I spent the morning with a town-centre delivery service. They want to bring food orders from the shops to people's doors along the pavement. They need a small sidewalk delivery robot with a cargo box, ten a year. Their own two technicians will look after them with hand tools and parts they can order.

It must:
- carry 10 kg in at least 35 litres, insulated so that chilled food lasts a run; the box comes off without tools for washing
- drive at 3 km/h, climb 6° ramps, and go down a 40 mm kerb without losing drive
- turn round in a passage 1.2 m wide without shunting
- run one hour on a charge, at 24 V and 150 W average
- stay put when power fails, also on a ramp, yet let a steward with a key push it away
- have its stop control at least 700 mm above the ground
- be soft where it meets people's legs
- stand steady rain and road spray, but no hosing or wading
- fit a van bay 900 mm long, 550 mm wide and 900 mm high, and weigh at most 55 kg empty, because two people lift it in.

They have settled on the sensing kit:
- two 16-beam lidars, 103.3 mm across and 71.7 mm high, which together must look all round
- two scanners, 50 x 50 x 70 mm, looking ahead and behind from less than 300 mm above the ground
- a forward stereo camera, 100 x 24 x 10 mm, lenses 70 mm apart
- a fanless computer, 120 x 130 x 52 mm
- a 10-inch touch display with a 75 mm mounting square, for the customer.

They can pay about EUR 18,000 a robot, without the kit. We are a sheet-metal and machining shop. At ten a year there is no money for moulds or casting patterns, and our deburring drum takes nothing longer than about 400 mm.

# The design

**What the pavement asks of the wheels**

I allow 48 kg for the robot, so 58 kg laden, or 569 N. A 6° ramp pulls back with 569 x sin 6° = 59 N, and a gentle start at 0.5 m/s² adds 29 N. On two driven 300 mm wheels that is 88 x 0.15 / 2 = 6.6 N m each, before rolling losses. At 3 km/h the wheels turn at 53 rpm.

**Turning in 1.2 m**

Car-type steering fails here. With a 300 mm wheelbase and 40° of lock, the rear axle's middle circles at 358 mm and the foam on the outer front corner at about 711 mm, so its turning circle is 1.42 m across. Four driven wheels could spin on the spot, but they scrub and need two more drive units, which the price does not allow. I use two driven wheels, 370 mm apart, and two 75 mm swivel castors in front. The farthest point, a corner of the front scanner shelf's foam, sweeps a radius of 567 mm. Cutting the front corners off at 45° brings their own sweep down from about 505 to 460 mm, and leaves room for foam buffers there, which sweep 484 mm.

**Holding on a ramp, yet free to push**

A worm gear would hold the robot without a brake, but nobody could push it. A gearless hub motor needs a brake that holds 569 x sin 6° x 0.15 / 2 = 4.5 N m directly. Behind 25:1 spur gearing the brake needs only 0.18 N m. A bought 0.5 N m spring-applied brake then holds 12.5 N m at the wheel.

Each brake has a hand lever. One rod turns both through 24° when its knob on the rear panel is pulled 22 mm. A keyed cam lock blocks the rod. While a lever is thrown or the charger is plugged in, the drive relays get no feed.

**Inside the drive unit**

A frameless motor gives 0.75 N m. Through two 18:90 stages that is 0.75 x 25 x 0.93 = 17 N m at the wheel, and 26 N m at peak. At 1,500 rpm the robot does 3.4 km/h. The slow stage has module 1.25 and 12 mm of width. At peak its teeth carry 26 / 0.05625 = 462 N, about 100 MPa at the pinion's root and 680 MPa on its flanks. The flanks govern: surface-hardened 42CrMo4 endures about 1,000 MPa, so the parts list must still call for hardening.

The hub turns on two 6202 bearings round a fixed 15 mm axle. With half the laden weight on one wheel, 65 mm out from the case's back wall, the axle sees 285 x 65 / 331 = 56 MPa. A threefold kerb shock brings 168 MPa, some 400 MPa with the collar's notch, so the axle is 42CrMo4 too, which yields at about 750 MPa.

Case and cover are milled from 6061, since twenty of each a year pay for no casting pattern. The rim is a section rolled into a hoop, with a laser-cut disc welded in.

**Not sitting back on its tail**

I estimate the laden mass centre 87 mm ahead of the axle and 333 mm up, to be confirmed on scales. The castors then lift at 9.81 x 87 / 333 = 2.6 m/s². The controller's ramp is far below that, but a brake stop in reverse can reach 2 x 12.5 / 0.15 / 58 = 2.9 m/s². So the 3.6 kg battery stands over the castors, and two rollers follow the axle.

Fixed rollers 28 mm off the ground would hold the tyres up at a 40 mm kerb. Mine sit on sprung forks with 24 mm of travel. The kerb uses 12 mm of it, and the forks go solid at about 52 mm.

**A frame without a welding jig**

A welded frame needs a jig, and its threads cut afterwards. I use 30 mm slotted profile instead: two rails, six posts and three cross beams, sawn, drilled and bolted with M8. Sprung slot nuts stay where they are slid. The castors sit under the rails, and the drives bolt to the posts.

The floor is 3 mm 5052. It weighs about 1.8 kg, where 2 mm steel would weigh 3.6 kg, and two people have to lift this robot. The skin is 1.5 mm 5052, cut by laser and folded. Large panels do not fit the drum, so the edges that hands meet are brushed to a 0.3 mm break.

**Where the lidars can see**

The box top is at 795 mm. A lidar that looks over it would end near 870 mm before any bracket, and the box would hide the ground close by. I put both under the deck instead, near the front and rear, with the computer between them. The gap from top cover to deck is 85 mm, and the lidars clear the deck by 4.8 mm. Four 20 mm deck posts cast narrow shadows.

The low scanners stand on shelves at nose and tail, each behind a folded guard that ends where the scanner's head begins.

**The box**

A double-skinned box of this size in 1.5 mm aluminium would weigh about 7 kg, high up. A sewn box in coated polyester with 20 mm foil-faced foam weighs about 3 kg. Inside it measures 321 x 447 x 287 mm, or 41 litres. Four hook-and-loop pads hold it down, and rod rails stand round it.

**The display mast**

People will push the hood over the display. At its roof, 738 mm up, a forward push of 569 x 275 / 738 = 212 N tips the laden robot even with its castors swung forward, so the mast need carry no more. A 5 mm bent brace, 150 mm wide, runs under the box to a second deck bar. Bearing all the bending, it sees 212 x 278 / 625 = 94 MPa at its fold; 5052-H32 yields at 160 MPa or more.

**Rain, air and cables**

The panels squeeze a foam tape round the top cover. Lip seals back the upright seams, and beads close the wheel wells. A filtered fan blows in at the rear under a cowl, and the air leaves through the floor. Small gaps stay open, but only downward inside the skirt.

Six cables pass the top cover in one split rubber entry. No cable crosses a moving joint. The rear panel parts from the robot at two plugs, its own and its scanner's.

**Building and mending**

Floor, rails, posts, castors and rollers come first. The bench-built drives are lowered through the floor slots. Tray, beams, wheels, top cover, lidars, deck and mast follow, then battery, panels and box. The rear panel's sides overlap the tyres by 38 mm, so a wheel change means taking off side panel, sill, release knob and rear panel. Then five screws free the wheel. With the nose panel's eight screws out, two thumb screws release the battery strap.

Tyres, castors, bearings, brakes, seals and controls are bought, so the technicians can order them.

**Check against the brief**

- Payload and volume: met, 10 kg, or 98 x 360 / 4 / 695 = 13 MPa in one deck bar alone, and 41 litres against 35. Keeping food chilled: to be tested.
- Box off without tools: met. Its zip has no lock, so the load is not safe from theft; the service has to say whether it wants one.
- Speed: met, 3.4 km/h against 3. Ramp: met, 17 N m against 6.6 N m.
- Kerb down: the forks have the travel; grip at 40 mm is to be tested. Going up is the weak side, because 75 mm castors climb steps poorly; whether every route has dropped kerbs is still to be asked.
- Turning: met, 1.13 m over the nose foam, which leaves 33 mm at either wall, to be tried.
- One hour: met, 25.2 V x 11.2 Ah / 150 W = 1.9 h.
- Holding without power: met, 12.5 N m against 4.5 N m. Pushing by key: the rod frees both brakes, but the push that gears and motors then need is to be measured.
- Stop control: met, 770 mm against 700.
- Soft edges: not shown at the sides, whose 10 mm foam band can swing into a leg; a limit on turning speed has to be worked out. At the nose the scanner shelf stands out, and the laden robot brings 58 x 0.94² / 2 = 26 J. A cushion 6 mm thick would stop that with 4,300 N, and the 10 mm band beside the shelf with up to 2,600 N. So 60 mm of foam wraps both shelf guards, over all but their lowest 7 mm, and a 70 mm buffer stands on each cut-off corner. At the shelf that still means 26 J / 60 mm = 433 N at best, so the computer must also slow the robot to 0.3 m/s where its scanners see legs within 1.5 m ahead. At 0.5 m/s² that takes 0.8 m, and the 2.6 J that are left stop in half the foam with 87 N. The nose is thus missed for a leg that steps in unseen, which calls for deeper foam or a lower speed among people; for one that the scanners see it is not shown until the foam's grade is settled by test. At the rear the hard fan cowl stands 15 mm proud of the band, the release knob 23 mm and the main switch's key 32 mm. The shelf's foam and two more buffers, which stand out 28 mm farther than the key, meet an upright leg first, clear of the air inlet and the scanner's view. Missed is a shin that leans in by more than about 20°, which can still touch the key first: foam above the controls has to be worked out, with room for hands and for the panel's screws. The hood's edge, with its 8 mm bead, stands out 77 mm farther than the key and meets a thigh first, so the computer must never back the robot faster than 0.2 m/s: the 26 J fall to 1.2 J. On the bead's outer 4 mm that is still 300 N at best, so the edge needs a thicker one.
- Rain: to be tested.
- Size: met, 868 x 460 x 796 mm with its foam; the wider stance makes it up to 550 mm wide, which leaves the bay no play, so it must stay a little narrower, and its fit in the bay is to be tried again. Mass: met, 48 kg against 55, to be weighed, and again with wider stance and any ballast.
- Lidar view: to be tested, with the post shadows. Scanners: met, heads between 220 and 256 mm. Camera, computer and display: met, each has its mount.
- Hand tools and parts to order: met for wheels, castors and battery; gears and pressed-on bearings need our bench, so we supply the complete drive as a spare to bolt in. Both brakes share one plug and one release rod, so the swap is to be tried with hand tools.
- Price: not costed; the parts list has to be priced against the EUR 18,000. Two drives instead of four, stock profile, and no moulds or patterns serve it.

The robot is tall for its weight. By my estimate, about 90 N sideways at the hood's roof tips it when empty, with its castors swung inward. A leaning adult can do that, so standing firm is missed: wheels and castors must stand farther apart, for which the van bay leaves 90 mm. Frame, drives and shell have to be worked out anew for it, and the cables laid again. The line it tips over, now 142 mm beside the mass centre, then lies at most 183 mm off, and it takes 471 x 183 / 738 = 117 N. With 7 kg of ballast at the floor, which uses up the 55 kg, it takes 540 x 183 / 738 = 134 N. A hard lean still tips it, so this stays open: a lower hood or side props must be worked out, and the service asked what push to expect. The hood's roof also carries a warning not to lean on it, and the push has to be tested.

The wider stance, any ballast, a lower hood or side props, the thicker bead on the hood's edge, the foam above the rear controls, the gears' hardening and the computer's speed limits are not in the model that follows. They, the price, and the tests of chilling, kerb, rain, lidar view, push, leg foam and lower speeds hold up its release; the trial of the spare drive does not.

design.py (build123d, millimetres) builds the pieces and their assembly, and ends with product, the parts list, where each made piece names the folder of its shop programs. Its other words: bodies: what moves as one, the first standing still; joins: how the copies of a body hold; joints: a tree, each at 0 in the pose drawn; stops: copies that meet at the end of a range; loops: pins that close a linkage; couples: gears, screws, belts and cables; rolls: how it runs on the floor; springs: their two ends; order: each copy with the way it comes from, and how far; show: about six seconds of the product at work; along: threaded on before the wire is fixed; carries: the load of its use; yearly: how many are made in a year; spec: the ratings, loads, sizes and flows of such a product; drives: what moves each axis; tools: tool points with their payload; harnesses: wires and cables with their ends, holds and runs, cut to length. Part 1 of 5:

FILE: design.py
"""Small delivery robot: differential drive, folded aluminium shell, railed deck and insulated fabric box.

The nose points to -y, the robot's left side is +x, and the origin is on the ground under the drive axle.
"""
import math

from build123d import *


# Shell
SHELL_W = 440
NOSE_Y, TAIL_Y = -440, 180
CHEEK = 130  # the front corners are cut off at 45 degrees
SKIRT_Z, TOP_Z = 75, 355
SKIN = 1.5  # panel thickness and its inner bend radius
SHEET = 2  # trays, brackets and their inner bend radius
EDGE_BREAK = 0.3  # brushed on the cut edges of the large sheets
SEAM, FRONT_SEAM_Y, REAR_SEAM_Y = 1, -240, 112
SIDE_LIP = 12
SEAM_SCREW, NOSE_SCREW_X = 18, 60
TAIL_SCREW_X, TAIL_TOP_SCREW_X = 150, 50
PANEL_HOLE = 5.5  # M4 with play for the scatter of the bends
SCREW_ROWS = (85, 343)
COVER_STANDOFF, COVER_SEAL, COVER_SEAL_Z, CORNER_LAP = 4, (8, 4), 346.8, 14  # foam tape round the top cover, squeezed to 2.5
SEAM_SEAL, SEAM_SEAL_SET, BEAD_D, COLLAR_LAP, RUBBER_GRIP = (14, 1.5), 0.3, 8, 10, 0.4
BAND_Z, BAND_H, BAND_T, BAND_BEVEL, BAND_GAP, BAND_MITRE_GAP, BAND_END_X = 95, 55, 10, 5, 4, 2, 53
NOTICE, NOTICE_Z, FILM = (344, 90), 237, 0.5
SHELF_W, SHELF_D, SHELF_H, SHELF_Z, SHELF_RETURN = 90, 64, 75, 145, 19
SHELF_SCREWS = (68, 50)
WINDOW_TOP_W, WINDOW_H = 38, 40
PLUG_NOTCH, BLIND_LAP, BLIND_HOLE = (40, 28), 6, (11, 7)
SEAT_W, SEAT_D, SEAT_H, SEAT_Z, SEAT_SCREW_X, SEAT_SCREW_DROP = 48, 58, 36, 186, 12, 24
SCANNER_W, SCANNER_BASE_H, SCANNER_H, SCANNER_HEAD_D, SCANNER_OUT, SCANNER_SCREWS = 50, 34, 70, 44, 33, 36
CUSHION_Z, CUSHION_H, CUSHION_T, CUSHION_LEG, CUSHION_R, CUSHION_END_R = 152, 68, 60, 42.5, 54, 4  # between the bands and the scanners' view
BUFFER, BUFFER_X, BUFFER_Z = (72, 60, 70), 174, 185  # on the cut-off corners and, at this x, on the rear panel
HALF_W = SHELL_W / 2
FACET_X, CHEEK_Y = HALF_W - CHEEK, NOSE_Y + CHEEK
SHELL_H = TOP_Z - SKIRT_Z
SIDE_Y, SIDE_L = (FRONT_SEAM_Y + REAR_SEAM_Y) / 2, REAR_SEAM_Y - FRONT_SEAM_Y

# Rear panel controls as (x, z)
KEY_AT, RELEASE_AT, LOCK_AT, CHARGE_AT, FAN_AT = (-130, 290), (-50, 295), (-65, 262), (14, 300), (88, 288)
CONTROL_D, CONTROL_HOLE, CONTROL_DEPTH = 22, 22.3, 47  # IEC 60947-5-1 D22
CHARGE_D, CHARGE_HOLE, CHARGE_DEPTH, CHARGE_L, CHARGE_CAP_L, CHARGE_PCD = 16, 16.2, 12, 11.5, 7, 7.6  # GX16
FAN_W, FAN_T, FAN_SCREWS, FAN_BORE, FAN_GUARD_T = 60, 15, 50, 57, 2
VENT_W, VENT_PITCH, COWL, COWL_BACK, COWL_WALL, COWL_RIB_X = 4, 8, (90, 76, 25), 7, 3, 32
FILTER_T, FILTER_SQUEEZE, FILTER_LEDGE, INSERT = 6, 1.5, 1.2, (4, 5, 6)
GROMMET_BORE, GROMMET_HOLE, GROMMET_LIP = 8, 14, 2
LOCK_D, LOCK_FLATS, LOCK_L, LOCK_HEAD, LOCK_PLUG_D, LOCK_HEXAGON, LOCK_CAM, LOCK_PLAY = 22, 20, 30, (28, 4), 15, (27, 5), (45, 19, 4), 0.2  # M22 quarter-turn lock

# Floor and frame
FLOOR_Z, FLOOR_T, FLOOR_R, FLOOR_LEG = 100, 3, 4, 27
WHEEL_SLOT_X, WHEEL_SLOT_L, CASE_SLOT_X, CASE_SLOT_L = 160, 310, 106, 106
SILL_L, SILL_H = WHEEL_SLOT_L - 2 * SEAM, 18
OUTLET_AT = (0, -225)
BIG, SMALL = 30, 20  # slotted profiles: series 30 slot 8, series 20 slot 6
SLOT = {BIG: (8.2, 2.1, 16.5, 4.6, 9), SMALL: (6.2, 1.6, 11, 3.5, 6.1)}  # mouth, lip, chamber, its straight depth, whole depth
CORE_THREAD = {BIG: (8, 22), SMALL: (5, 15)}  # thread in the core and its depth
COUNTERBORE = {BIG: 14, SMALL: 10}
PROFILE_R, CORNER_VOID = 2, 3.4
SLOT_NUT = {BIG: (22, 13.5, 5.2, 4), SMALL: (14, 10, 3.5, 3)}  # length, width, thickness, ball
NUT_PLAY, NUT_BEVEL = 0.3, 1.5
FRAME_X, PORTAL_Y = 85, (-285, -80, 80)
RAIL_Y, RAIL_L, RAIL_SCREW_Y, BEAM_L = -400, 550, -385, 400
COVER_LEG, COVER_SCREW_X = 21, 30
THIN_CABLE_D, PATCH_CABLE_D, STOP_CABLE_D, LIDAR_CABLE_D, SUPPLY_CABLE_D = 3.5, 3.8, 4.8, 5, 5.2
ENTRY_CABLES = {"Computer network": PATCH_CABLE_D, "Computer supply": SUPPLY_CABLE_D, "Hub lead": THIN_CABLE_D,
                "Front lidar": LIDAR_CABLE_D, "Rear lidar": LIDAR_CABLE_D, "Stop button": STOP_CABLE_D}  # from left to right
ENTRY_X, ENTRY_Y, ENTRY_PITCH, ENTRY_W, ENTRY_LAP, ENTRY_H, ENTRY_GRIP = -22.5, -245, 25, 22, 4, 4, 0.5
ENTRY_L = ENTRY_PITCH * len(ENTRY_CABLES)
ENTRY_HOLES = {name: ENTRY_X + ENTRY_L / 2 - (k + 0.5) * ENTRY_PITCH for k, name in enumerate(ENTRY_CABLES)}
GUARD_X, GUARD_W, GUARD_TOP, GUARD_L, GUARD_H, GUARD_R, WELL_PLAY = 187, 57.5, 200, 330, 220, 16, 1
FLOOR_TOP = FLOOR_Z + FLOOR_T
RAIL_TOP = FLOOR_TOP + BIG
BEAM_TOP = TOP_Z - SKIN
BEAM_Z = BEAM_TOP - BIG
SEAM_SEALS = {"Front seam seal": (FRONT_SEAM_Y, FLOOR_TOP), "Rear seam seal": (REAR_SEAM_Y, 316)}  # y and lower end; further down, the rear seams open into the wheel wells

# Castors
CASTOR_D, CASTOR_W, CASTOR_TRAIL, CASTOR_T, CASTOR_Y = 75, 25, 30, 2.5, -332
CASTOR_PLATE, CASTOR_HOLES, CASTOR_RACE, CASTOR_RACE_H, CASTOR_HUB, CASTOR_AXLE = (67, 77), (51.5, 61.5), 50, 9, 32, 8

# Anti-tip rollers on sprung forks under the rear ends of the rails, 28 clear of the ground with 24 of travel
ROLLER_D, ROLLER_W, ROLLER_PIVOT, ROLLER_ARM, ROLLER_DROOP, ROLLER_SWING = 40, 28, (60, 68), 94, 12, 15
ROLLER_PIN, PIN_PLAY, PIN_EDGE, FORK_W, HANGER_W = 8, 0.3, 10, 35, 40
ROLLER_STOP_Y, HANGER_SCREW_Y, HANGER_END, SPRING_Y, FORK_WEB, HEAD_WAY = 28, 2, 70, 50, 28, 16  # lengths from the pivot
SPRING_WIRE, SPRING_D, SPRING_COILS, SPRING_FREE, SPRING_FITTED, SPRING_SEAT = 2.5, 25, 9, 90, 60, (18, 5)
SEAT_STUD = (6, 16)
HANGER_TOP = FLOOR_Z - ROLLER_PIVOT[1]
SPRING_TOP = HANGER_TOP - SHEET
SPRING_FOOT = SPRING_TOP - SPRING_FITTED

# Drive wheels
TRACK, TYRE_D, TYRE_W = 370, 300, 38
RIM_D, RIM_BED_D, RIM_BORE, RIM_W, RIM_FLANGE, WELD_GAP = 238, 224, 212, 30, 3, 0.2
DISC_T, SPOKES, SPOKE_W, DISC_WINDOW = 5, 5, 44, (100, 192)
AXLE_Z = TYRE_D / 2

# Drive unit (names that end in _AT are measured along the axle from the robot's centre plane)
PINION_TEETH, GEAR_TEETH, FAST_MODULE, SLOW_MODULE, BACKLASH, PRESSURE_ANGLE = 18, 90, 1, 1.25, 0.08, 20
STAGE = GEAR_TEETH / PINION_TEETH
LAY_UP = SLOW_MODULE * (PINION_TEETH + GEAR_TEETH) / 2
MOTOR_UP = LAY_UP + FAST_MODULE * (PINION_TEETH + GEAR_TEETH) / 2
BEARING = {"608": (8, 22, 7, 12.5), "698": (8, 19, 6, 11.5), "6001": (12, 28, 8, 17.1), "6202": (15, 35, 11, 21.4)}  # ISO 15: bore, outside, width; inner ring
LAY_BEARING = "698"  # the final gear passes it with 0.5 to spare; at peak torque it takes 375 N of its static 900
LEAD_IN, PRESS, SLIP, CENTRE_DEPTH = 0.5, 0.02, 0.03, 2
FLOAT = 0.3  # behind one bearing of each shaft, so that gasket and lengths cannot preload it
PLATE_T, PLATE_W, PLATE_UP, PLATE_ROWS = 8, 190, 72, (0, 58)
TORQUE_SCREWS = [(-40, 25), (40, 25)]
CASE_H, CASE_BACK, GASKET_T, LID_T = 40, 12, 0.5, 10
CASE_LOBES = [(0, 70), (LAY_UP, 59), (MOTOR_UP, 47)]  # height above the axle, radius
ROOM_LOBES = [(0, 60), (LAY_UP, 49), (MOTOR_UP, 30)]
PILOT_DEPTH, PINION_WAY, RING_RELIEF = 2, 23, (16, 1)
CASE_TAP, CASE_DRILL = 12, 15
DOWEL_D, DOWEL_L, DOWEL_IN = 4, 16, 8
SEAL_D, SEAL_W, SEAL_SEAT, SEAL_GUARD_D = 80, 8, 8.3, 64  # DIN 3760
FAST_W, SLOW_W, GEAR_SEAT, GEAR_GAP, STAGE_GAP = 10, 12, 12, 1, 4
KEY = {12: (4, 8, 2.5, 1.8), 6: (2, 8, 1.2, 1)}  # DIN 6885 by shaft: width, length, depth in shaft, depth in hub
HUB_D, SPIGOT_D, HUB_BORE, HUB_PCD, HUB_TAP, HUB_DRILL = 60, 40, 30, 50, 13, 16
HUB_NOSE, HUB_CAP_W, HUB_CAP_T = 20, 7, 2  # the hub runs on over its nut, and a cap shuts it
AXLE_D, COLLAR_D, INNER_THREAD, OUTER_THREAD = 15, 20, (12, 21), (10, 17)  # thread size and length with its relief
MOTOR_D, MOTOR_L, MOTOR_END, MOTOR_PCD, MOTOR_ROOM = 88, 42, 10, 79, 68
STATOR_D, STATOR_BORE, STACK_L, WINDING_H, STATOR_SEAT, STATOR_SLOTS, BOND = 70, 51, 10, 5, 17, 18, 0.05
ROTOR_BORE, ROTOR_L, AIR_GAP, ROTOR_POLES = 40, 14, 0.6, 20
LEAD_R, LEAD_HOLE, LEAD_D, LEAD_OUT = 28.5, 10, 7, 2
BRAKE_D, BRAKE_L, BRAKE_PCD, BRAKE_BORE, BRAKE_FLANGE, BRAKE_DISC, BRAKE_HUB, BRAKE_LEAD_Z, BRAKE_GAP = 46, 25, 40, 6, 3, 4, (10.5, 8), 12, 0.1
LEVER_L, LEVER_W, LEVER_T, LEVER_HUB, LEVER_HOME, LEVER_THROW = 54, 16, 3, (24, 4), 92.5, 24  # the brakes' hand release
ROD_D, ROD_BEND, ROD_L, ROD_PLAY, ROD_PIN, KNOB_D, KNOB_STUD = 8, 12, 196, 0.3, (3, 20), 25, (5, 10)
ROD_FIT, ARM_T, ARM_W, ARM_GAP, ARM_PIN, SLEEVE_D, SLEEVE_L, SLEEVE_Y = 8.1, 8, 26, 1, 10, 25, 30, 132
AXLE_FLAT, AXLE_FLAT_L, AXLE_PLAY = 6.25, 7.5, 0.1  # the flat holds the axle in its plate while its nuts are turned
NIPPLE_XY, BREATHER_XY, FITTING_L, FITTING_HEX = (24, 52), (38, 82), 5.5, 3  # both M6
PLATE_AT = FRAME_X + BIG / 2
CASE_AT = PLATE_AT + PLATE_T
ROOM_AT = CASE_AT + CASE_BACK
COVER_AT = CASE_AT + CASE_H + GASKET_T
FAST_AT = ROOM_AT + GEAR_GAP
SLOW_AT = FAST_AT + FAST_W + STAGE_GAP
DISC_AT = (TRACK - DISC_T) / 2
HUB_L = DISC_AT + DISC_T - LEAD_IN - SLOW_AT  # over its bearings
HUB_END = HUB_L + HUB_NOSE
PILOT_AT = CASE_AT + PILOT_DEPTH
MOTOR_AT = PILOT_AT - MOTOR_L
STACK_AT = PILOT_AT - STATOR_SEAT
ROTOR_AT = STACK_AT - (ROTOR_L - STACK_L) / 2
BRAKE_KEY_AT = MOTOR_AT - BRAKE_FLANGE - BRAKE_HUB[1] / 2
ROTOR_KEY_AT = STACK_AT + STACK_L / 2
GEAR_KEY_AT = FAST_AT + FAST_W / 2
LEVER_AT = MOTOR_AT - BRAKE_FLANGE - BRAKE_L
LEVER_FACE_AT = LEVER_AT - LEVER_HUB[1] - LEVER_T
ROD_END_AT = LEVER_FACE_AT - ARM_GAP

# Battery and electronics
BATTERY, BATTERY_Y, PAD_T = (200, 95, 120), -354, 6  # the pack stands over the castors, to hold the nose down
BATTERY_PLUG, BATTERY_GRIP = (-60, 26), (12, 60, 20)
CRADLE_H, CRADLE_PLAY, CRADLE_SCREW_PITCH = 28, 0.5, 64
STRAP_W, STRAP_SCREW_X, STRAP_FOOT, STRAP_PAD_X, STRAP_GAP = 30, 115, 10, 80, 4.2  # its foam pads are squeezed 30%
THUMB_HEAD, THUMB_COLLAR, THUMB_THREAD = (16, 3.5), (8, 6), (4, 8)  # DIN 464
MOUNT_D, MOUNT_H, MOUNT_Y = 15, 20, (-245, -120)
TRAY_FRONT, TRAY_WIDTHS, POST_WAY = -300, [(390, -172), (196, -102), (128, -55)], 40  # each width, and the y at which it ends
BOARD, BOARD_T, BOARD_Y, BOARD_SCREWS, BOARD_LIFT = (120, 150), 1.6, -135, (108, 69), 10
JACKS = {"J1": (-24, -66), "J2": (-24, 64), "J3": (0, -28), "J4": (-11, 66), "J5": (16, 66), "J6": (8, -65), "J7": (24, -66), "J8": (-12, -66)}  # pin 1 on the board
EAR, EAR_T = 12, 3  # fixing ears at both ends of the boxed units
SOCKET = {"RJ45": (14, 13.5, 14), "USB-A": (16.5, 8.5, 13), "USB-C": (12.5, 7, 7), "micro USB": (11.5, 7.5, 7), "XT60": (16, 8.7, 9), "Mini-Fit 2x4": (18.5, 10, 10),
          "Micro-Fit 2x1": (7.4, 7.4, 7), "JST XH 3": (10.3, 6.2, 6), "SMA": (9.5, 9.5, 6), **{f"M12 {pins}": (15.5, 15.5, 10) for pins in (4, 5, 8)}}
BOXED = {  # size, place, turn, sockets on top as (kind, x, y)
    "Wheel controller": ((110, 100, 35), (0, 30), 0, [("Mini-Fit 2x4", 32, 25), ("Mini-Fit 2x4", -32, 25), ("XT60", -20, -30), ("JST XH 3", 20, -30)]),
    "Router": ((100, 74, 30), (150, -236), 90, [("RJ45", -30, 12), ("RJ45", 30, 12), ("RJ45", 0, 12), ("Micro-Fit 2x1", 38, -24)]),
    "Lidar box": ((56, 56, 26), (-152, -268), 0, [("RJ45", 14, 0), ("M12 8", -13, 0), ("Micro-Fit 2x1", 16, 19)]),
    "USB hub": ((96, 36, 20), (0, -280), 0, [("USB-A", 34, 0), ("USB-A", 11, 0), ("USB-A", -12, 0), ("USB-C", -34, 0), ("Micro-Fit 2x1", -23, 12)]),
}
LIDAR_BOX_PITCH = 62
TIE_BLOCK, TIE_WINDOW = (8, 16, 6), (6, 2.2)
IMU, IMU_SCREWS = (36, 30, 16), 50
TRAY_Z = RAIL_TOP + MOUNT_H
TRAY_TOP = TRAY_Z + SHEET

# On the top cover
LIDAR_D, LIDAR_H, LIDAR_WINDOW, LIDAR_Y, LIDAR_THREAD, LIDAR_LEAD_Z = 103.3, 71.7, (19, 57), (-338, 105), 6.35, 10  # 1/4-20 UNC in its base
LIDAR_PIN_PITCH, LIDAR_PIN, LIDAR_PIN_HOLE = 88.9, (3, 6), (4, 5.5)  # two pins clock it
LIDAR_TURNS = (20, 130)  # their cables leave toward the right side
LIDAR_PLATE, LIDAR_SCREWS, LIDAR_LIFT = (136, 110), (116, 60), 8
COMPUTER, COMPUTER_Y = (120, 130, 52), -115
COMPUTER_SCREWS, PORT_Z = (90, 112), 32
PORTS = [("M12 8", ENTRY_HOLES["Computer network"], -1), ("M12 4", ENTRY_HOLES["Computer supply"], -1), ("M12 5", ENTRY_HOLES["Hub lead"], -1),
         ("M12 5", 42, 1), ("M12 8", 15, 1), ("SMA", -15, 1)]  # sealed sockets as kind, x, end
LIDAR_Z = BEAM_TOP + LIDAR_LIFT + SHEET

# Deck
DECK_W, DECK_L, DECK_Y, DECK_Z = 400, 570, -115, 440
POST_X, POST_PITCH = 115, 290
FOOT_Y, FOOT_L = -295, 390  # the foot rails lie on all three frame beams
ACCESS_D = 16  # for the driver over each foot screw
BRACKET, BRACKET_W, BRACKET_T, BRACKET_HOLE = 40, 18, 4.5, 26
CAP_T, CORNER_PAD = 3, (32, 24, 6)
TAB_L, TAB_H, TAB_PITCH = 170, 24, 68
GUARD_ROD, GUARD_SPAN, GUARD_RISE, GUARD_BEND = 8, 240, 38, 12
CLIP_X, CLIP_Y, CLIP = 110, -322, (10, 18, 8)
RAIL_CLIPS, MAST_CLIPS, UNDER_CLIP_X, STOP_CLIP_X, STOP_CLIP_Z = (-20, -160), ((1, 490), (-1, 660), (-1, 490)), 70, -90, 520
FACE, FACE_Z, FACE_OFF, FACE_R, FACE_BEVEL = (186, 96, 30), 484, 15, 8, 4
EYE_D, EYE_PITCH, EYE_DROP, FACE_SCREW_PITCH, FACE_SCREW_RISE = 33, 70, 16, 156, 31
FACE_WALL, FACE_POST_D, FACE_MOUNTS, CAMERA, CAMERA_SCREWS, CAMERA_LEAD_X = 3, 8, 50, (100, 24, 10), 88, 30
PLUG_WAY = (17, 17)  # passes an M12 plug and is shut by the camera
MAST_L = 340
MAST_PLATE, MAST_PLATE_T, MAST_FOOT_X, MAST_ROWS = (100, 118), 5, (20, 38), (45, 105)
BRACE_W, BRACE_R, BRACE_SHOULDER, BRACE_SCREW_PITCH = 150, 7, 35, 50
HOOD_W, HOOD_H, HOOD_D, HOOD_Z, HOOD_KNEE, HOOD_FOOT = 290, 158, 100, 659, 70, 50
HOOD_SCREW_PITCH, DISPLAY, VESA, VESA_BOSS = 32, (250, 144, 20), 75, 4  # VESA MIS-D 75
HOOD_R, TRIM_D = 9, 8
STOP_XY, STOP_COLLAR, STOP_DEPTH = (-100, -5), 8, 28  # from the middle of the hood's roof
ANTENNA, ANTENNA_SCREWS, ANTENNA_LEAD_Z = (84, 70, 24), 50, 8
LEAN_NOTICE, LEAN_NOTICE_X = (70, 60), 88  # "Do not lean", on the hood's roof beside the antenna
DECK_TOP = DECK_Z + SMALL
DECK_FACE = DECK_TOP + SHEET
BAR_Z = DECK_Z + SMALL / 2
DECK_FRONT, DECK_REAR = DECK_Y - DECK_L / 2, DECK_Y + DECK_L / 2
MAST_Y = DECK_REAR + MAST_PLATE_T + SMALL / 2

# Cargo box
BOX_W, BOX_L, BOX_H, BOX_Y, BOX_R, ZIP_H = 364, 490, 330, -110, 14, 239
CLOTH, BINDING, ZIP_TAPE, ZIP_COIL, PULL = 1.5, 10, 11, 3, (9, 34)
FOAM, HINGE_W, LID_OPEN, ALLOWANCE = 20, 30, 180, 14
HOOK_PAD, HOOK_PITCH = (50, 50, 1.5, 3), (300, 420)  # hook and loop between box and deck
HANDLE_L, HANDLE_W, HANDLE_END, HANDLE_LIFT, HANDLE_H, HANDLE_PATCH = 200, 20, 40, 14, 161, (48, 40)
PATCH, PATCH_H, LID_TAB, SEAM_TAPE = (150, 28), 277, (40, 14), 16
POCKET, POCKET_X, CARD, CARD_X = (246, 346), -45, (92, 290), 126
BOX_Z = DECK_FACE + 2 * HOOK_PAD[2]
WALL_H, LID_WALL_H = ZIP_H - ZIP_COIL, BOX_H - ZIP_H - ZIP_COIL
FOAM_H, LID_FOAM_H = ZIP_H - CLOTH - FOAM, BOX_H - ZIP_H - CLOTH - FOAM

# Fasteners
PITCH = {3: 0.5, 4: 0.7, 5: 0.8, 6: 1, 8: 1.25, 10: 1.5, 12: 1.75}
TAP_DRILL = {3: 2.5, 4: 3.3, 5: 4.2, 6: 5, 8: 6.8}
CLEAR = {3: 3.4, 4: 4.5, 5: 5.5, 6: 6.6, 8: 9}
BUTTON = {3: (5.7, 1.65, 2), 4: (7.6, 2.2, 2.5), 5: (9.5, 2.75, 3), 6: (10.5, 3.3, 4), LIDAR_THREAD: (11.1, 3.35, 4), 8: (14, 4.4, 5)}  # ISO 7380: head, height, key
CAP = {3: (5.5, 2.5), 4: (7, 3), 5: (8.5, 4), 6: (10, 5), 8: (13, 6)}  # ISO 4762: head, key
SHOULDER = {8: (6, 11, 4.6, 2.6, 13, 5.5, 4), 10: (8, 13, 6.25, 2.8, 16, 7, 5)}  # ISO 7379: thread and its length, neck and its length, head, height, key
SUNK_SCREW = (5, 10, 11.2, 3)  # ISO 10642: thread, length, head, key
LOCK_NUT = {5: (8, 4.7, 6.2), 6: (10, 5.2, 7), 8: (13, 6.8, 9.2), 10: (16, 8.4, 11.4), 12: (18, 10.8, 14.4)}  # ISO 7040: flats, hexagon, height
WASHER = {10: (10.5, 20, 2), 12: (13, 24, 2.5)}  # ISO 7089
LARGE_WASHER = (5.3, 15, 1)  # ISO 7093
CLINCH_HOLE, STANDOFF_HOLE, TAPPING_PILOT = 5.4, {3: 4.2, 4: 7.1}, 2.3

SIDES = (1, -1)
X, Y, Z = Vector(1, 0, 0), Vector(0, 1, 0), Vector(0, 0, 1)
UP, DOWN = (Align.CENTER, Align.CENTER, Align.MIN), (Align.CENTER, Align.CENTER, Align.MAX)


# ---------------------------------------------------------------- Patterns and sketches

def facing(point, way, across=None):
    """A place whose z points along way."""
    return Plane(Vector(point), x_dir=across, z_dir=way).location


def grid(width, length, x=0, y=0):
    return [(x + i * width / 2, y + j * length / 2) for i in SIDES for j in SIDES]


def polar(radius, angle, y=0):
    return radius * math.cos(math.radians(angle)), y + radius * math.sin(math.radians(angle))


def ring(pcd, count, start=0, y=0):
    return [polar(pcd / 2, start + 360 * k / count, y) for k in range(count)]


def beside(points, by, closed=False):
    """The polyline that runs at a distance to the left of another."""
    pts, out = [Vector(p) for p in points], []
    for k, p in enumerate(pts):
        legs = [p - pts[k - 1]] * (closed or k > 0) + [pts[(k + 1) % len(pts)] - p] * (closed or k < len(pts) - 1)
        a, b = Z.cross(legs[0].normalized()), Z.cross(legs[-1].normalized())
        q = p + (a + b) * (by / (1 + a.dot(b)))
        out.append((q.X, q.Y))
    return out


def anticlockwise(points):
    area = sum(a[0] * b[1] - a[1] * b[0] for a, b in zip(points, [*points[1:], points[0]]))
    return points if area > 0 else points[::-1]


def folded(points, t, r, plane=Plane.XY):
    """The section of a bent sheet, which lies to the left of the line through the points."""
    other = beside(points, t)
    with BuildSketch(plane) as section:
        Polygon(*anticlockwise([*points, *other[::-1]]), align=None)
        for k in range(1, len(points) - 1):
            a, b, c = (Vector(p) for p in points[k - 1:k + 2])
            inner, outer = (other[k], points[k]) if (b - a).cross(c - b).Z > 0 else (points[k], other[k])
            for corner, radius in ((inner, r), (outer, r + t)):
                fillet(section.vertices().sort_by_distance((*corner, 0))[0], radius)
    return section.sketch


def flange(a, b, t, r, leg, relief=0):
    """A flange on a sheet that lies on z = 0. Its outer face runs from a to b with the sheet to the left; a negative leg hangs down."""
    way = Vector(b) - Vector(a)
    along = way.normalized()
    plane = Plane(Vector(a) + along * relief, x_dir=Z.cross(along), z_dir=along)
    root = r + t + 0.5
    line = [(0, leg), (0, 0), (root, 0)] if leg > 0 else [(root, t), (0, t), (0, t + leg)]
    with BuildPart() as part:
        extrude(folded(line, t, r, plane), amount=way.length - 2 * relief, dir=along)
    return part.part


def pan(outline, t, r, leg, closed=True):
    """A sheet with a flange on every edge of its outline, or on all but the last."""
    with BuildPart() as part:
        with BuildSketch():
            Polygon(*beside(outline, r + t, closed=True), align=None)
        extrude(amount=t)
        for a, b in zip(outline, outline[1:] + outline[:1] * closed):
            add(flange(a, b, t, r, leg, relief=r + 2 * t))
    return part.part


def cut_outline(sheet, t):
    """The edges round a sheet piece, where its two sides meet the cut faces, which are strips of width t."""
    sides = [face for face in sheet.faces() if abs(face.outer_wire().length - 2 * face.area / t) > 3 * t]
    edges = [edge for face in sides for edge in face.outer_wire().edges()]
    return ShapeList(edge for edge in edges if edges.count(edge) == 1)


def half_section(points):
    """Half the section of a round piece, from (radius, z) points."""
    with BuildSketch(Plane.XZ) as section:
        Polygon(*anticlockwise(points), align=None)
    return section.sketch


def stepped(start, steps, bore=False, edge=LEAD_IN):
    """(radius, z) points along steps of (diameter, end), with a lead-in on every edge that stands out."""
    sign, points = (-1 if bore else 1), []
    for k, (d, end) in enumerate(steps):
        rises = [sign * (d - steps[j][0]) / 2 if 0 <= j < len(steps) else edge for j in (k - 1, k + 1)]
        first, last = (min(edge, rise) for rise in rises)
        points += [(d / 2 - sign * first, start), (d / 2, start + first)] if first > 0 else [(d / 2, start)]
        points += [(d / 2, end - last), (d / 2 - sign * last, end)] if last > 0 else [(d / 2, end)]
        start = end
    return [p for k, p in enumerate(points) if k == 0 or math.dist(p, points[k - 1]) > 1e-6]


def turned(outside, inside=None):
    return half_section(outside + (inside or [(0, outside[0][1]), (0, outside[-1][1])])[::-1])


def drilled(d, depth, wide=0, wide_depth=0):
    """The room of a blind hole along -z with its drill point, opened to a wider size by a tap or reamer."""
    mouth = [(wide / 2, 0), (wide / 2, -wide_depth), (d / 2, -wide_depth)] if wide else [(d / 2, 0)]
    with BuildPart() as hole:
        revolve(half_section([(0, 0), *mouth, (d / 2, -depth), (0, -depth - 0.3 * d)]), Axis.Z)
    return hole.part


def tooth_gaps(module, teeth, z):
    """The gaps of an involute gear that has a tooth on +x."""
    pitch, pressure = module * teeth / 2, math.radians(PRESSURE_ANGLE)
    base, root, tip = pitch * math.cos(pressure), pitch - 1.25 * module, pitch + 1.1 * module

    def flank(radius, side, narrow=0):
        roll = math.acos(min(base / radius, 1))
        angle = (math.pi * module / 2 + BACKLASH) / (2 * pitch) + math.tan(roll) - roll - math.tan(pressure) + pressure - narrow / radius
        return polar(radius, side * math.degrees(angle))

    low = max(base, root + 0.3 * module)
    with BuildSketch() as gap:
        with BuildLine():
            for side in SIDES:
                ThreePointArc(flank(low, side), flank(pitch, side), flank(tip, side))
            Polyline(flank(low, 1), flank(root, 1, 0.12 * module), flank(root, -1, 0.12 * module), flank(low, -1))
            Polyline(flank(tip, 1), (tip + module, 0), flank(tip, -1))
        make_face()
    with BuildSketch(Plane.XY.offset(z)) as gaps:
        with PolarLocations(0, teeth, 180 / teeth):
            add(gap.sketch)
    return gaps.sketch


def lobed(lobes, z=0):
    """Circles on the y axis, joined by their tangents."""
    leans = [math.degrees(math.asin((r0 - r1) / (y1 - y0))) for (y0, r0), (y1, r1) in zip(lobes, lobes[1:])]
    (y0, r0), (y1, r1), (y2, r2) = lobes
    with BuildSketch(Plane.XY.offset(z)) as outline:
        with BuildLine():
            ThreePointArc(polar(r0, 180 - leans[0], y0), (0, y0 - r0), polar(r0, leans[0], y0))
            ThreePointArc(polar(r2, leans[1], y2), (0, y2 + r2), polar(r2, 180 - leans[1], y2))
            for a, b in (leans, [180 - lean for lean in leans]):
                Line(polar(r0, a, y0), polar(r1, a, y1))
                ThreePointArc(polar(r1, a, y1), polar(r1, (a + b) / 2, y1), polar(r1, b, y1))
                Line(polar(r1, b, y1), polar(r2, b, y2))
        make_face()
    return outline.sketch


def profile_section(size):
    mouth, lip, chamber, straight, depth = SLOT[size]
    half = [(size / 2 - deep, wide / 2) for deep, wide in ((0, mouth), (lip, mouth), (lip, chamber), (straight, chamber), (depth, chamber - 2 * (depth - straight)))]
    with BuildSketch() as section:
        RectangleRounded(size, size, PROFILE_R)
        with PolarLocations(0, 4):
            Polygon(*half, *[(x, -y) for x, y in half[::-1]], align=None, mode=Mode.SUBTRACT)
        Circle(TAP_DRILL[CORE_THREAD[size][0]] / 2, mode=Mode.SUBTRACT)
        if size == BIG:
            with GridLocations((size + chamber) / 2, (size + chamber) / 2, 2, 2):
                Rectangle(CORNER_VOID, CORNER_VOID, mode=Mode.SUBTRACT)
    return section.sketch


PLAN = [(FACET_X, NOSE_Y), (HALF_W, CHEEK_Y), (HALF_W, TAIL_Y), (-HALF_W, TAIL_Y), (-HALF_W, CHEEK_Y), (-FACET_X, NOSE_Y)]
INNER_PLAN = beside(PLAN, SKIN, closed=True)
COVER_PLAN = beside(PLAN, COVER_STANDOFF, closed=True)  # the panels are screwed up against standoffs in its flanges
NOSE, TAIL = facing((0, NOSE_Y, 0), -Y, X), facing((0, TAIL_Y, 0), Y, -X)  # on the outer faces: y is up, z points out
FLANKS = [facing((s * HALF_W, SIDE_Y, 0), X * s, Y * s) for s in SIDES]
NOSE_SCREWS = [facing(p, way) for z in SCREW_ROWS for s in SIDES for p, way in (((s * NOSE_SCREW_X, NOSE_Y, z), -Y), ((s * HALF_W, FRONT_SEAM_Y - SEAM_SCREW, z), X * s))]
TAIL_SCREWS = [facing(p, way) for z in SCREW_ROWS for s in SIDES for p, way in (((s * TAIL_SCREW_X, TAIL_Y, z), Y), ((s * HALF_W, REAR_SEAM_Y + SEAM_SCREW, z), X * s))]
TAIL_SCREWS += [facing((s * TAIL_TOP_SCREW_X, TAIL_Y, SCREW_ROWS[1]), Y) for s in SIDES]
SIDE_HOLES = [(k * (SIDE_L / 2 - SEAM_SCREW), z) for z in SCREW_ROWS for k in (-1, 0, 1)]
SIDE_SCREWS = [flank * Pos(*p) for flank in FLANKS for p in SIDE_HOLES]
LOW_SCREWS, HIGH_SCREWS = ([at for at in NOSE_SCREWS + TAIL_SCREWS + SIDE_SCREWS if abs(at.position.Z - z) < 1] for z in SCREW_ROWS)
SILL_SCREWS = [at for s in SIDES for at in LOW_SCREWS if abs(at.position.X - s * HALF_W) < 1 and abs(at.position.Y) < SILL_L / 2]
FLANGE_SCREWS = [at for at in LOW_SCREWS if abs(at.position.Y) > SILL_L / 2]
SHELF_HOLES = grid(*SHELF_SCREWS, y=SHELF_Z + SHELF_H / 2)
SEAT_HOLES = [(s * SEAT_SCREW_X, SEAT_Z - SEAT_SCREW_DROP) for s in SIDES]
KEY_SWITCH, RELEASE, LOCK, CHARGE, FAN = (facing((x, TAIL_Y, z), Y, -X) for x, z in (KEY_AT, RELEASE_AT, LOCK_AT, CHARGE_AT, FAN_AT))
OUTLET = facing((*OUTLET_AT, FLOOR_Z), -Z, X)
FAN_HOLES = grid(FAN_SCREWS, FAN_SCREWS)
POSTS = [(s * FRAME_X, y) for y in PORTAL_Y for s in SIDES]
CASTOR_BOLTS = [p for s in SIDES for p in grid(*CASTOR_HOLES, s * FRAME_X, CASTOR_Y)]
ROLLER_BOLTS = [(s * FRAME_X, ROLLER_PIVOT[0] + y) for s in SIDES for y in (HANGER_SCREW_Y, SPRING_Y)]
RAIL_SCREWS = [(s * FRAME_X, RAIL_SCREW_Y) for s in SIDES]
MOUNTS = [(s * FRAME_X, y) for y in MOUNT_Y for s in SIDES]
BOARD_HOLES = [(s * BOARD_SCREWS[0] / 2, k * BOARD_SCREWS[1]) for s in SIDES for k in (-1, 0, 1)]
CRADLE_HOLES, STRAP_HOLES = grid(2 * FRAME_X, CRADLE_SCREW_PITCH), [(s * STRAP_SCREW_X, 0) for s in SIDES]
UNITS = {name: [Pos(*place, FLOOR_TOP if name == "Wheel controller" else TRAY_TOP) * Rot(0, 0, turn)] for name, (_, place, turn, _) in BOXED.items()}
UNITS["Lidar box"].append(Pos(0, LIDAR_BOX_PITCH) * UNITS["Lidar box"][0])
EARS = {name: [tuple((at * Pos(s * (BOXED[name][0][0] + EAR) / 2, 0)).position)[:2] for at in places for s in SIDES] for name, places in UNITS.items()}
FLOOR_NUTS = EARS["Wheel controller"]
TRAY_HOLES = EARS["Router"] + EARS["Lidar box"] + EARS["USB hub"]
FOOT_BOLTS = [(s * POST_X, y) for y in PORTAL_Y for s in SIDES]
COVER_HOLES = [(s * COVER_SCREW_X, PORTAL_Y[2]) for s in SIDES]
LIDAR_HOLES = [p for y in LIDAR_Y for p in grid(*LIDAR_SCREWS, y=y)]
COMPUTER_HOLES = grid(*COMPUTER_SCREWS, y=COMPUTER_Y)
WALL_MIDDLE = [(y, (outer + inner) / 2) for (y, outer), (_, inner) in zip(CASE_LOBES, ROOM_LOBES)]
CASE_SCREWS = [polar(WALL_MIDDLE[lobe][1], 90 + s * angle, WALL_MIDDLE[lobe][0]) for lobe, angle in ((0, 145), (0, 90), (1, 75), (2, 28)) for s in SIDES]
CASE_DOWELS = [(0, -WALL_MIDDLE[0][1]), (0, sum(WALL_MIDDLE[2]))]
MOTOR_SCREWS, BRAKE_SCREWS = ring(MOTOR_PCD, 4, 45), ring(BRAKE_PCD, 3, 60)
GEAR_SCREWS, WHEEL_SCREWS = ring(HUB_PCD, SPOKES), ring(HUB_PCD, SPOKES, 180 / SPOKES)


# ---------------------------------------------------------------- Shell

def vent_slots(place):
    with BuildSketch(Plane(place)) as slots:
        for k in range(-3, 4):
            with Locations((0, k * VENT_PITCH)):
                SlotOverall(math.sqrt(FAN_BORE ** 2 - (2 * k * VENT_PITCH) ** 2), VENT_W)
        with Locations(*FAN_HOLES):
            Circle(CLEAR[4] / 2)
    return slots.sketch


def make_floor_pan(edge=EDGE_BREAK):
    with BuildPart() as floor:
        add(pan(INNER_PLAN, FLOOR_T, FLOOR_R, -FLOOR_LEG))
        with BuildSketch(Plane.XY.offset(FLOOR_T)):  # the wheel slots are open to the sides, whose flanges end there
            for s in SIDES:
                for x, length in ((WHEEL_SLOT_X, WHEEL_SLOT_L), (CASE_SLOT_X, CASE_SLOT_L)):
                    with Locations((s * (x + HALF_W / 2), 0)):
                        RectangleRounded(HALF_W, length, FLOOR_R)
                with Locations((s * (HALF_W - SKIN), TAIL_Y / 2)):
                    Rectangle(2 * (FLOOR_R + FLOOR_T), TAIL_Y)
        extrude(amount=-FLOOR_LEG, mode=Mode.SUBTRACT)
        extrude(vent_slots(Pos(0, 0, -FLOOR_Z) * OUTLET), amount=-FLOOR_T, mode=Mode.SUBTRACT)
        for d, places in ((CLEAR[8], POSTS + CASTOR_BOLTS), (CLEAR[6], ROLLER_BOLTS), (CLEAR[5], RAIL_SCREWS), (CLINCH_HOLE, FLOOR_NUTS)):
            with Locations(*places):
                Hole(d / 2)
        with Locations(*[Pos(0, 0, -FLOOR_Z) * at for at in FLANGE_SCREWS]):
            Cylinder(CLINCH_HOLE / 2, 2 * FLOOR_T, align=DOWN, mode=Mode.SUBTRACT)
        if edge:
            chamfer(cut_outline(floor.part, FLOOR_T).filter_by(Plane.XY), edge)  # the flanges' short ends are left as cut
    return floor.part


def make_sill():
    """It joins side and rear panel across the wheel slot."""
    return make_flat(SILL_L, SILL_H, FLOOR_T, FLOOR_T, [(at.position.Y, 0) for at in SILL_SCREWS if at.position.X > 0], CLINCH_HOLE)


def make_top_cover():
    with BuildPart() as cover:
        add(pan(COVER_PLAN, SKIN, SKIN, -COVER_LEG))
        with BuildSketch(), Locations((ENTRY_X, ENTRY_Y)):
            SlotOverall(ENTRY_L, ENTRY_W)
        extrude(amount=SKIN, mode=Mode.SUBTRACT)
        for d, places in ((CLEAR[5], FOOT_BOLTS + COVER_HOLES), (STANDOFF_HOLE[4], LIDAR_HOLES), (CLEAR[4], COMPUTER_HOLES)):
            with Locations(*places):
                Hole(d / 2)
        with Locations(*[Pos(0, 0, -BEAM_TOP) * at for at in HIGH_SCREWS]):
            Cylinder(STANDOFF_HOLE[4] / 2, COVER_STANDOFF + 2 * SKIN, align=DOWN, mode=Mode.SUBTRACT)
    return cover.part


def make_cover_corner(turn):
    """It is bedded in sealant in the relief between two of the top cover's flanges. The corner is the origin, and the cover's underside is z = 0."""
    def legs(length, inset=0):
        return beside([polar(length, 180 - turn), (0, 0), (length, 0)], inset)

    bend, drop = 2 * SKIN, COVER_LEG - SKIN
    with BuildPart() as corner:
        with BuildSketch():
            Polygon(*legs(CORNER_LAP, SKIN), *legs(CORNER_LAP, 2 * bend + SKIN)[::-1], align=None)
        extrude(amount=-drop)
        chamfer(corner.edges().group_by(Axis.Z)[-1].sort_by(SortBy.LENGTH)[-2:], SKIN)
        with BuildSketch(Plane.XY.offset(-drop)):
            Polygon(*legs(bend + SKIN - PRINT_PLAY / 2), *legs(bend + SKIN - PRINT_PLAY / 2, bend)[::-1], align=None)
        extrude(amount=COVER_LEG)
    return corner.part


def make_cover_seal():
    """Foam tape on the top cover's flanges, above the screws. Its ends are butted under a side panel's lip."""
    width, t = COVER_SEAL
    middle = (SKIN + COVER_STANDOFF) / 2
    with BuildPart() as seal:
        for side, mode in ((-1, Mode.ADD), (1, Mode.SUBTRACT)):
            with BuildSketch() as outline:
                Polygon(*beside(PLAN, middle + side * t / 2, closed=True), align=None)
                fillet(outline.vertices(), SKIN - side)
            extrude(amount=width, mode=mode)
    return seal.part


def make_seam_seal(name):
    """It backs an upright seam. Its foot, at -y, is stuck inside the nose or rear panel, and the side panel presses its lip back."""
    (width, t), end = SEAM_SEAL, (COVER_SEAL_Z - SEAM_SEALS[name][1]) / 2
    line = [(0, -width / 2), (0, 0), (SEAM_SEAL_SET, width / 2)]
    with BuildPart() as seal:
        with BuildSketch():
            Polygon(*line, *[(x - t, y) for x, y in line[::-1]], align=None)
        extrude(amount=end, both=True)
        if name == "Rear seam seal":  # its lip is mitred, to meet the arch seal on either side of the robot
            for s in SIDES:
                split(bisect_by=Plane((0, 0, s * end), z_dir=(0, 1, s)), keep=Keep.BOTTOM)
    return seal.part


SHELF_TOP = SHELF_Z + SHELF_H
WINDOW_HALF = [(PLUG_NOTCH[0] / 2, SHELF_TOP - PLUG_NOTCH[1]), (PLUG_NOTCH[0] / 2, SHELF_TOP), (SHELF_W / 2, SHELF_TOP), (WINDOW_TOP_W / 2, SHELF_TOP + WINDOW_H)]
WINDOW = WINDOW_HALF + [(-x, y) for x, y in WINDOW_HALF[::-1]]


def scanner_window(end):
    """The opening behind a low scanner, and the holes for its shelf."""
    with BuildSketch(Plane(Pos(0, 0, -SKIRT_Z) * end)) as window:
        Polygon(*WINDOW, align=None)
        with Locations(*SHELF_HOLES, *SEAT_HOLES):
            Circle(CLEAR[4] / 2)
    return window.sketch


def make_window_blind():
    """Rubber sheet that shuts a scanner's window from inside. Its hole, at the origin, hugs the scanner's plug."""
    with BuildPart() as blind:
        with BuildSketch() as outline:
            with Locations((0, -SEAT_Z - SCANNER_BASE_H / 2)):
                Polygon(*beside(WINDOW, -BLIND_LAP, closed=True), align=None)
            fillet(outline.vertices(), SHEET)
            Rectangle(*BLIND_HOLE, mode=Mode.SUBTRACT)
        extrude(amount=SHEET)
    return blind.part


def make_nose_panel(edge=EDGE_BREAK):
    end = FRONT_SEAM_Y - SEAM / 2
    with BuildPart() as panel:
        extrude(folded([(-HALF_W, end), *PLAN[-2:], *PLAN[:2], (HALF_W, end)], SKIN, SKIN), amount=SHELL_H, dir=Z)
        extrude(scanner_window(NOSE), amount=SKIN, both=True, mode=Mode.SUBTRACT)
        with Locations(*[Pos(0, 0, -SKIRT_Z) * at for at in NOSE_SCREWS]):
            Cylinder(PANEL_HOLE / 2, 4 * SKIN, mode=Mode.SUBTRACT)
        if edge:
            chamfer(cut_outline(panel.part, SKIN), edge)
    return panel.part


def make_rear_panel(edge=EDGE_BREAK):
    end, lower = REAR_SEAM_Y + SEAM / 2, Pos(0, 0, -SKIRT_Z)
    with BuildPart() as panel:
        extrude(folded([(HALF_W, end), *PLAN[2:4], (-HALF_W, end)], SKIN, SKIN), amount=SHELL_H, dir=Z)
        extrude(scanner_window(TAIL), amount=SKIN, both=True, mode=Mode.SUBTRACT)
        extrude(vent_slots(lower * FAN), amount=-SKIN, mode=Mode.SUBTRACT)
        with BuildSketch(Plane(lower * LOCK)):
            Circle((LOCK_D + LOCK_PLAY) / 2)
            Rectangle(LOCK_FLATS + LOCK_PLAY, 2 * LOCK_D, mode=Mode.INTERSECT)
        extrude(amount=-SKIN, mode=Mode.SUBTRACT)
        for d, places in ((PANEL_HOLE, TAIL_SCREWS), (CONTROL_HOLE, [KEY_SWITCH]), (GROMMET_HOLE, [RELEASE]), (CHARGE_HOLE, [CHARGE])):
            with Locations(*[lower * at for at in places]):
                Cylinder(d / 2, 4 * SKIN, mode=Mode.SUBTRACT)
        if edge:
            chamfer(cut_outline(panel.part, SKIN), edge)
    return panel.part


def make_fan_cowl():
    """It keeps rain and spray off a set of slots, and its back, at z = 0, is bedded in sealant. It is open at -y: downward over the fan, which blows in,
    and to the rear under the floor, where the air leaves. The inlet's filter mat lies behind a ledge and two ribs, and is pulled out through the mouth without tools."""
    width, height, depth = COWL
    mouth, roof, rib = -height / 2, depth - SHEET, COWL_BACK + FILTER_T - FILTER_SQUEEZE
    with BuildPart() as cowl:
        add(make_flat(*COWL, SHEET))
        chamfer(cowl.edges().group_by(Axis.Z)[-1], LEAD_IN)
        with BuildSketch(Plane.XY.offset(COWL_BACK)), Locations((0, -SHEET)):
            RectangleRounded(width - 2 * COWL_WALL, height, SKIN)
        extrude(amount=roof - COWL_BACK, mode=Mode.SUBTRACT)
        with Locations((0, mouth + SHEET / 2, COWL_BACK)):
            Box(width - 2 * COWL_WALL, SHEET, FILTER_LEDGE, align=UP)
        for s in SIDES:
            with BuildSketch(Plane.YZ.offset(s * COWL_RIB_X)):
                Polygon((mouth, roof), (mouth + roof - rib, rib), (-mouth - SHEET, rib), (-mouth - SHEET, roof), align=None)
            extrude(amount=SHEET / 2, both=True)
        for d, places in ((FAN_BORE, [(0, 0)]), (INSERT[1], FAN_HOLES)):
            with Locations(*places):
                Cylinder(d / 2, COWL_BACK, align=UP, mode=Mode.SUBTRACT)
    return cowl.part


def make_side_panel(edge=EDGE_BREAK):
    """The outer face lies on z = 0, and the lip at +y laps over the top cover."""
    height = SHELL_H + SKIN
    with BuildPart() as panel:
        extrude(folded([(height, -SIDE_LIP), (height, 0), (0, 0)], SKIN, SKIN, Plane.YZ), amount=(SIDE_L - SEAM) / 2, both=True)
        with Locations(*[(x, z - SKIRT_Z) for x, z in SIDE_HOLES]):
            Hole(PANEL_HOLE / 2)
        if edge:
            chamfer(cut_outline(panel.part, SKIN), edge)
    return panel.part


def make_shelf_guard():
    half = [(SHELF_W / 2, -SHELF_D), (SHELF_W / 2, 0), (SHELF_W / 2 - SHELF_RETURN, 0)]
    with BuildPart() as guard:
        extrude(folded([*[(-x, y) for x, y in half[::-1]], *half], SKIN, SKIN), amount=SHELF_H / 2, both=True)
        with BuildSketch(Plane.XZ), Locations(*grid(*SHELF_SCREWS)):
            Circle(CLINCH_HOLE / 2)
        extrude(amount=SKIN, mode=Mode.SUBTRACT)
    return guard.part


def make_scanner_seat():
    with BuildPart() as seat:
        extrude(folded([(0, -SEAT_H), (0, 0), (-SEAT_D, 0)], SHEET, SHEET, Plane.YZ), amount=SEAT_W / 2, both=True)
        with Locations(*[(s * SCANNER_SCREWS / 2, -SCANNER_OUT) for s in SIDES]):
            Hole(CLEAR[3] / 2)
        with BuildSketch(Plane.XZ), Locations(*[(x, z - SEAT_Z) for x, z in SEAT_HOLES]):
            Circle(CLINCH_HOLE / 2)
        extrude(amount=SHEET, mode=Mode.SUBTRACT)
    return seat.part

BAND_SECTION = [(0, -BAND_H / 2), (BAND_T - BAND_BEVEL, -BAND_H / 2), (BAND_T, BAND_BEVEL - BAND_H / 2), (BAND_T, BAND_H / 2 - BAND_BEVEL), (BAND_T - BAND_BEVEL, BAND_H / 2), (0, BAND_H / 2)]
BANDS = {  # on the left side: from, to, and the mitre at each end
    "Nose band": ((BAND_END_X, NOSE_Y), (FACET_X - BAND_MITRE_GAP, NOSE_Y), 0, 22.5),
    "Cheek band": (PLAN[0], PLAN[1], 22.5, 22.5),
    "Shoulder band": (PLAN[1], (HALF_W, FRONT_SEAM_Y - BAND_GAP / 2), 22.5, 0),
    "Side band": ((HALF_W, FRONT_SEAM_Y + BAND_GAP / 2), (HALF_W, REAR_SEAM_Y - BAND_GAP / 2), 0, 0),
    "Quarter band": ((HALF_W, REAR_SEAM_Y + BAND_GAP / 2), PLAN[2], 0, 45),
    "Tail band": (PLAN[2], (BAND_END_X, TAIL_Y), 45, 0),
}


def make_band(name):
    """A length of cushion strip along z, with its adhesive back on x = 0."""
    a, b, first, last = BANDS[name]
    length = math.dist(a, b)
    with BuildPart() as band:
        with BuildSketch(Plane.XY.offset(-2 * BAND_T)):
            Polygon(*BAND_SECTION, align=None)
        extrude(amount=length + 4 * BAND_T)
        split(bisect_by=Plane(Rot(0, first, 0)), keep=Keep.TOP)
        split(bisect_by=Plane(Pos(0, 0, length) * Rot(0, -last, 0)), keep=Keep.BOTTOM)
    return band.part


def make_shelf_cushion():
    t, leg = CUSHION_T, CUSHION_LEG
    with BuildPart() as cushion:
        with BuildSketch() as outline:
            Polygon((-t, leg), (-t, -t), (leg, -t), (leg, 0), (0, 0), (0, leg), align=None)
            for corner, radius in (((0, 0), 2 * SKIN), ((-t, -t), CUSHION_R), ((-t, leg), CUSHION_END_R), ((leg, -t), CUSHION_END_R)):
                fillet(outline.vertices().sort_by_distance((*corner, 0))[0], radius)
        extrude(amount=CUSHION_H)
    return cushion.part


def make_flat(width, length, t, corner=0, holes=(), hole_d=0):
    """A plain cut piece of sheet, cloth or foam that lies on z = 0."""
    with BuildPart() as flat:
        with BuildSketch() as outline:
            Rectangle(width, length)
            if corner:
                fillet(outline.vertices(), corner)
        extrude(amount=t)
        if holes:
            with Locations(*holes):
                Hole(hole_d / 2)
    return flat.part


# ---------------------------------------------------------------- Frame

SIDE_BAR_L, CROSS_BAR_L = DECK_L - 2 * SMALL, DECK_W - 2 * SMALL
BARS = {  # profile, length, tapped ends, cross holes as (place along the bar, the side they enter from, counterbored)
    "Frame rail": (BIG, RAIL_L, False, [(y - RAIL_Y, X, False) for y in PORTAL_Y]),
    "Frame post": (BIG, BEAM_Z - RAIL_TOP, True, []),
    "Frame beam": (BIG, BEAM_L, False, [(BEAM_L / 2 + s * FRAME_X, X, True) for s in SIDES]),
    "Foot rail": (SMALL, FOOT_L, False, [(y - FOOT_Y, X, False) for y in PORTAL_Y] + [(DECK_Y + s * POST_PITCH / 2 - FOOT_Y, -X, True) for s in SIDES]),
    "Deck post": (SMALL, DECK_Z - TOP_Z - SMALL, True, []),
    "Deck cross bar": (SMALL, CROSS_BAR_L, True, [(CROSS_BAR_L / 2 + s * POST_X, X, True) for s in SIDES]),
    "Deck side bar": (SMALL, SIDE_BAR_L, True, [((SIDE_BAR_L + s * pitch) / 2, way, True) for s in SIDES for pitch, way in ((POST_PITCH, Y), (GUARD_SPAN, -X))]),
    "Deck end bar": (SMALL, DECK_W, False, [((DECK_W + s * pitch) / 2, way, True) for s in SIDES for pitch, way in ((DECK_W - SMALL, Y), (GUARD_SPAN, -X))]),
    "Mast": (SMALL, MAST_L, False, [(z, Y, True) for z in MAST_ROWS]),
}


def make_bar(name):
    """A length of slotted profile along z. Its counterbores end on the slot's floor."""
    size, length, tapped, holes = BARS[name]
    thread, depth = CORE_THREAD[size]
    with BuildPart() as bar:
        extrude(profile_section(size), amount=length, dir=Z)
        if tapped:
            with Locations((0, 0, 0), (0, 0, length)):
                Cylinder(thread / 2, 2 * depth, mode=Mode.SUBTRACT)
        for z, way, sunk in holes:
            with Locations(facing(way * (size / 2) + Z * z, way)):
                Cylinder(CLEAR[thread] / 2, size, align=DOWN, mode=Mode.SUBTRACT)
                if sunk:
                    Cylinder(COUNTERBORE[size] / 2, SLOT[size][4], align=DOWN, mode=Mode.SUBTRACT)
    return bar.part


ARCH_HALF = [(GUARD_L / 2, -GUARD_H), (GUARD_L / 2, (GUARD_TOP - GUARD_L) / 2), (GUARD_TOP / 2, 0)]
ARCH = ARCH_HALF + [(-y, z) for y, z in ARCH_HALF[::-1]]


def make_well_wall():
    """The inner wall of a wheel well. It drops over the gear cover, whose axle is the origin."""
    lobes = [(y, r + WELL_PLAY) for y, r in CASE_LOBES]
    with BuildPart() as wall:
        with BuildSketch() as outline:
            with Locations((0, BEAM_Z - AXLE_Z)):
                Polygon(*ARCH, align=None)
            fillet(outline.vertices().sort_by(Axis.Y)[2:], GUARD_R + SHEET)
            Rectangle(2 * lobes[0][1], AXLE_Z, align=(Align.CENTER, Align.MAX), mode=Mode.SUBTRACT)
        extrude(amount=SHEET, dir=Z)
        extrude(lobed(lobes), amount=SHEET, dir=Z, mode=Mode.SUBTRACT)
    return wall.part


def make_well_collar():
    """Closed-cell foam that hugs the gear cover right down to the floor, and lies against the well wall's inner face."""
    foot = FLOOR_TOP - AXLE_Z
    with BuildPart() as collar:
        with BuildSketch():
            add(lobed([(y, r + COLLAR_LAP) for y, r in CASE_LOBES]))
            Rectangle(2 * (CASE_LOBES[0][1] + COLLAR_LAP), AXLE_Z, align=(Align.CENTER, Align.MAX))
            add(lobed([(y, r - RUBBER_GRIP) for y, r in CASE_LOBES]), mode=Mode.SUBTRACT)
            with Locations((0, foot)):
                Rectangle(GUARD_L, AXLE_Z, align=(Align.CENTER, Align.MAX), mode=Mode.SUBTRACT)
        extrude(amount=PAD_T, dir=Z)
    return collar.part
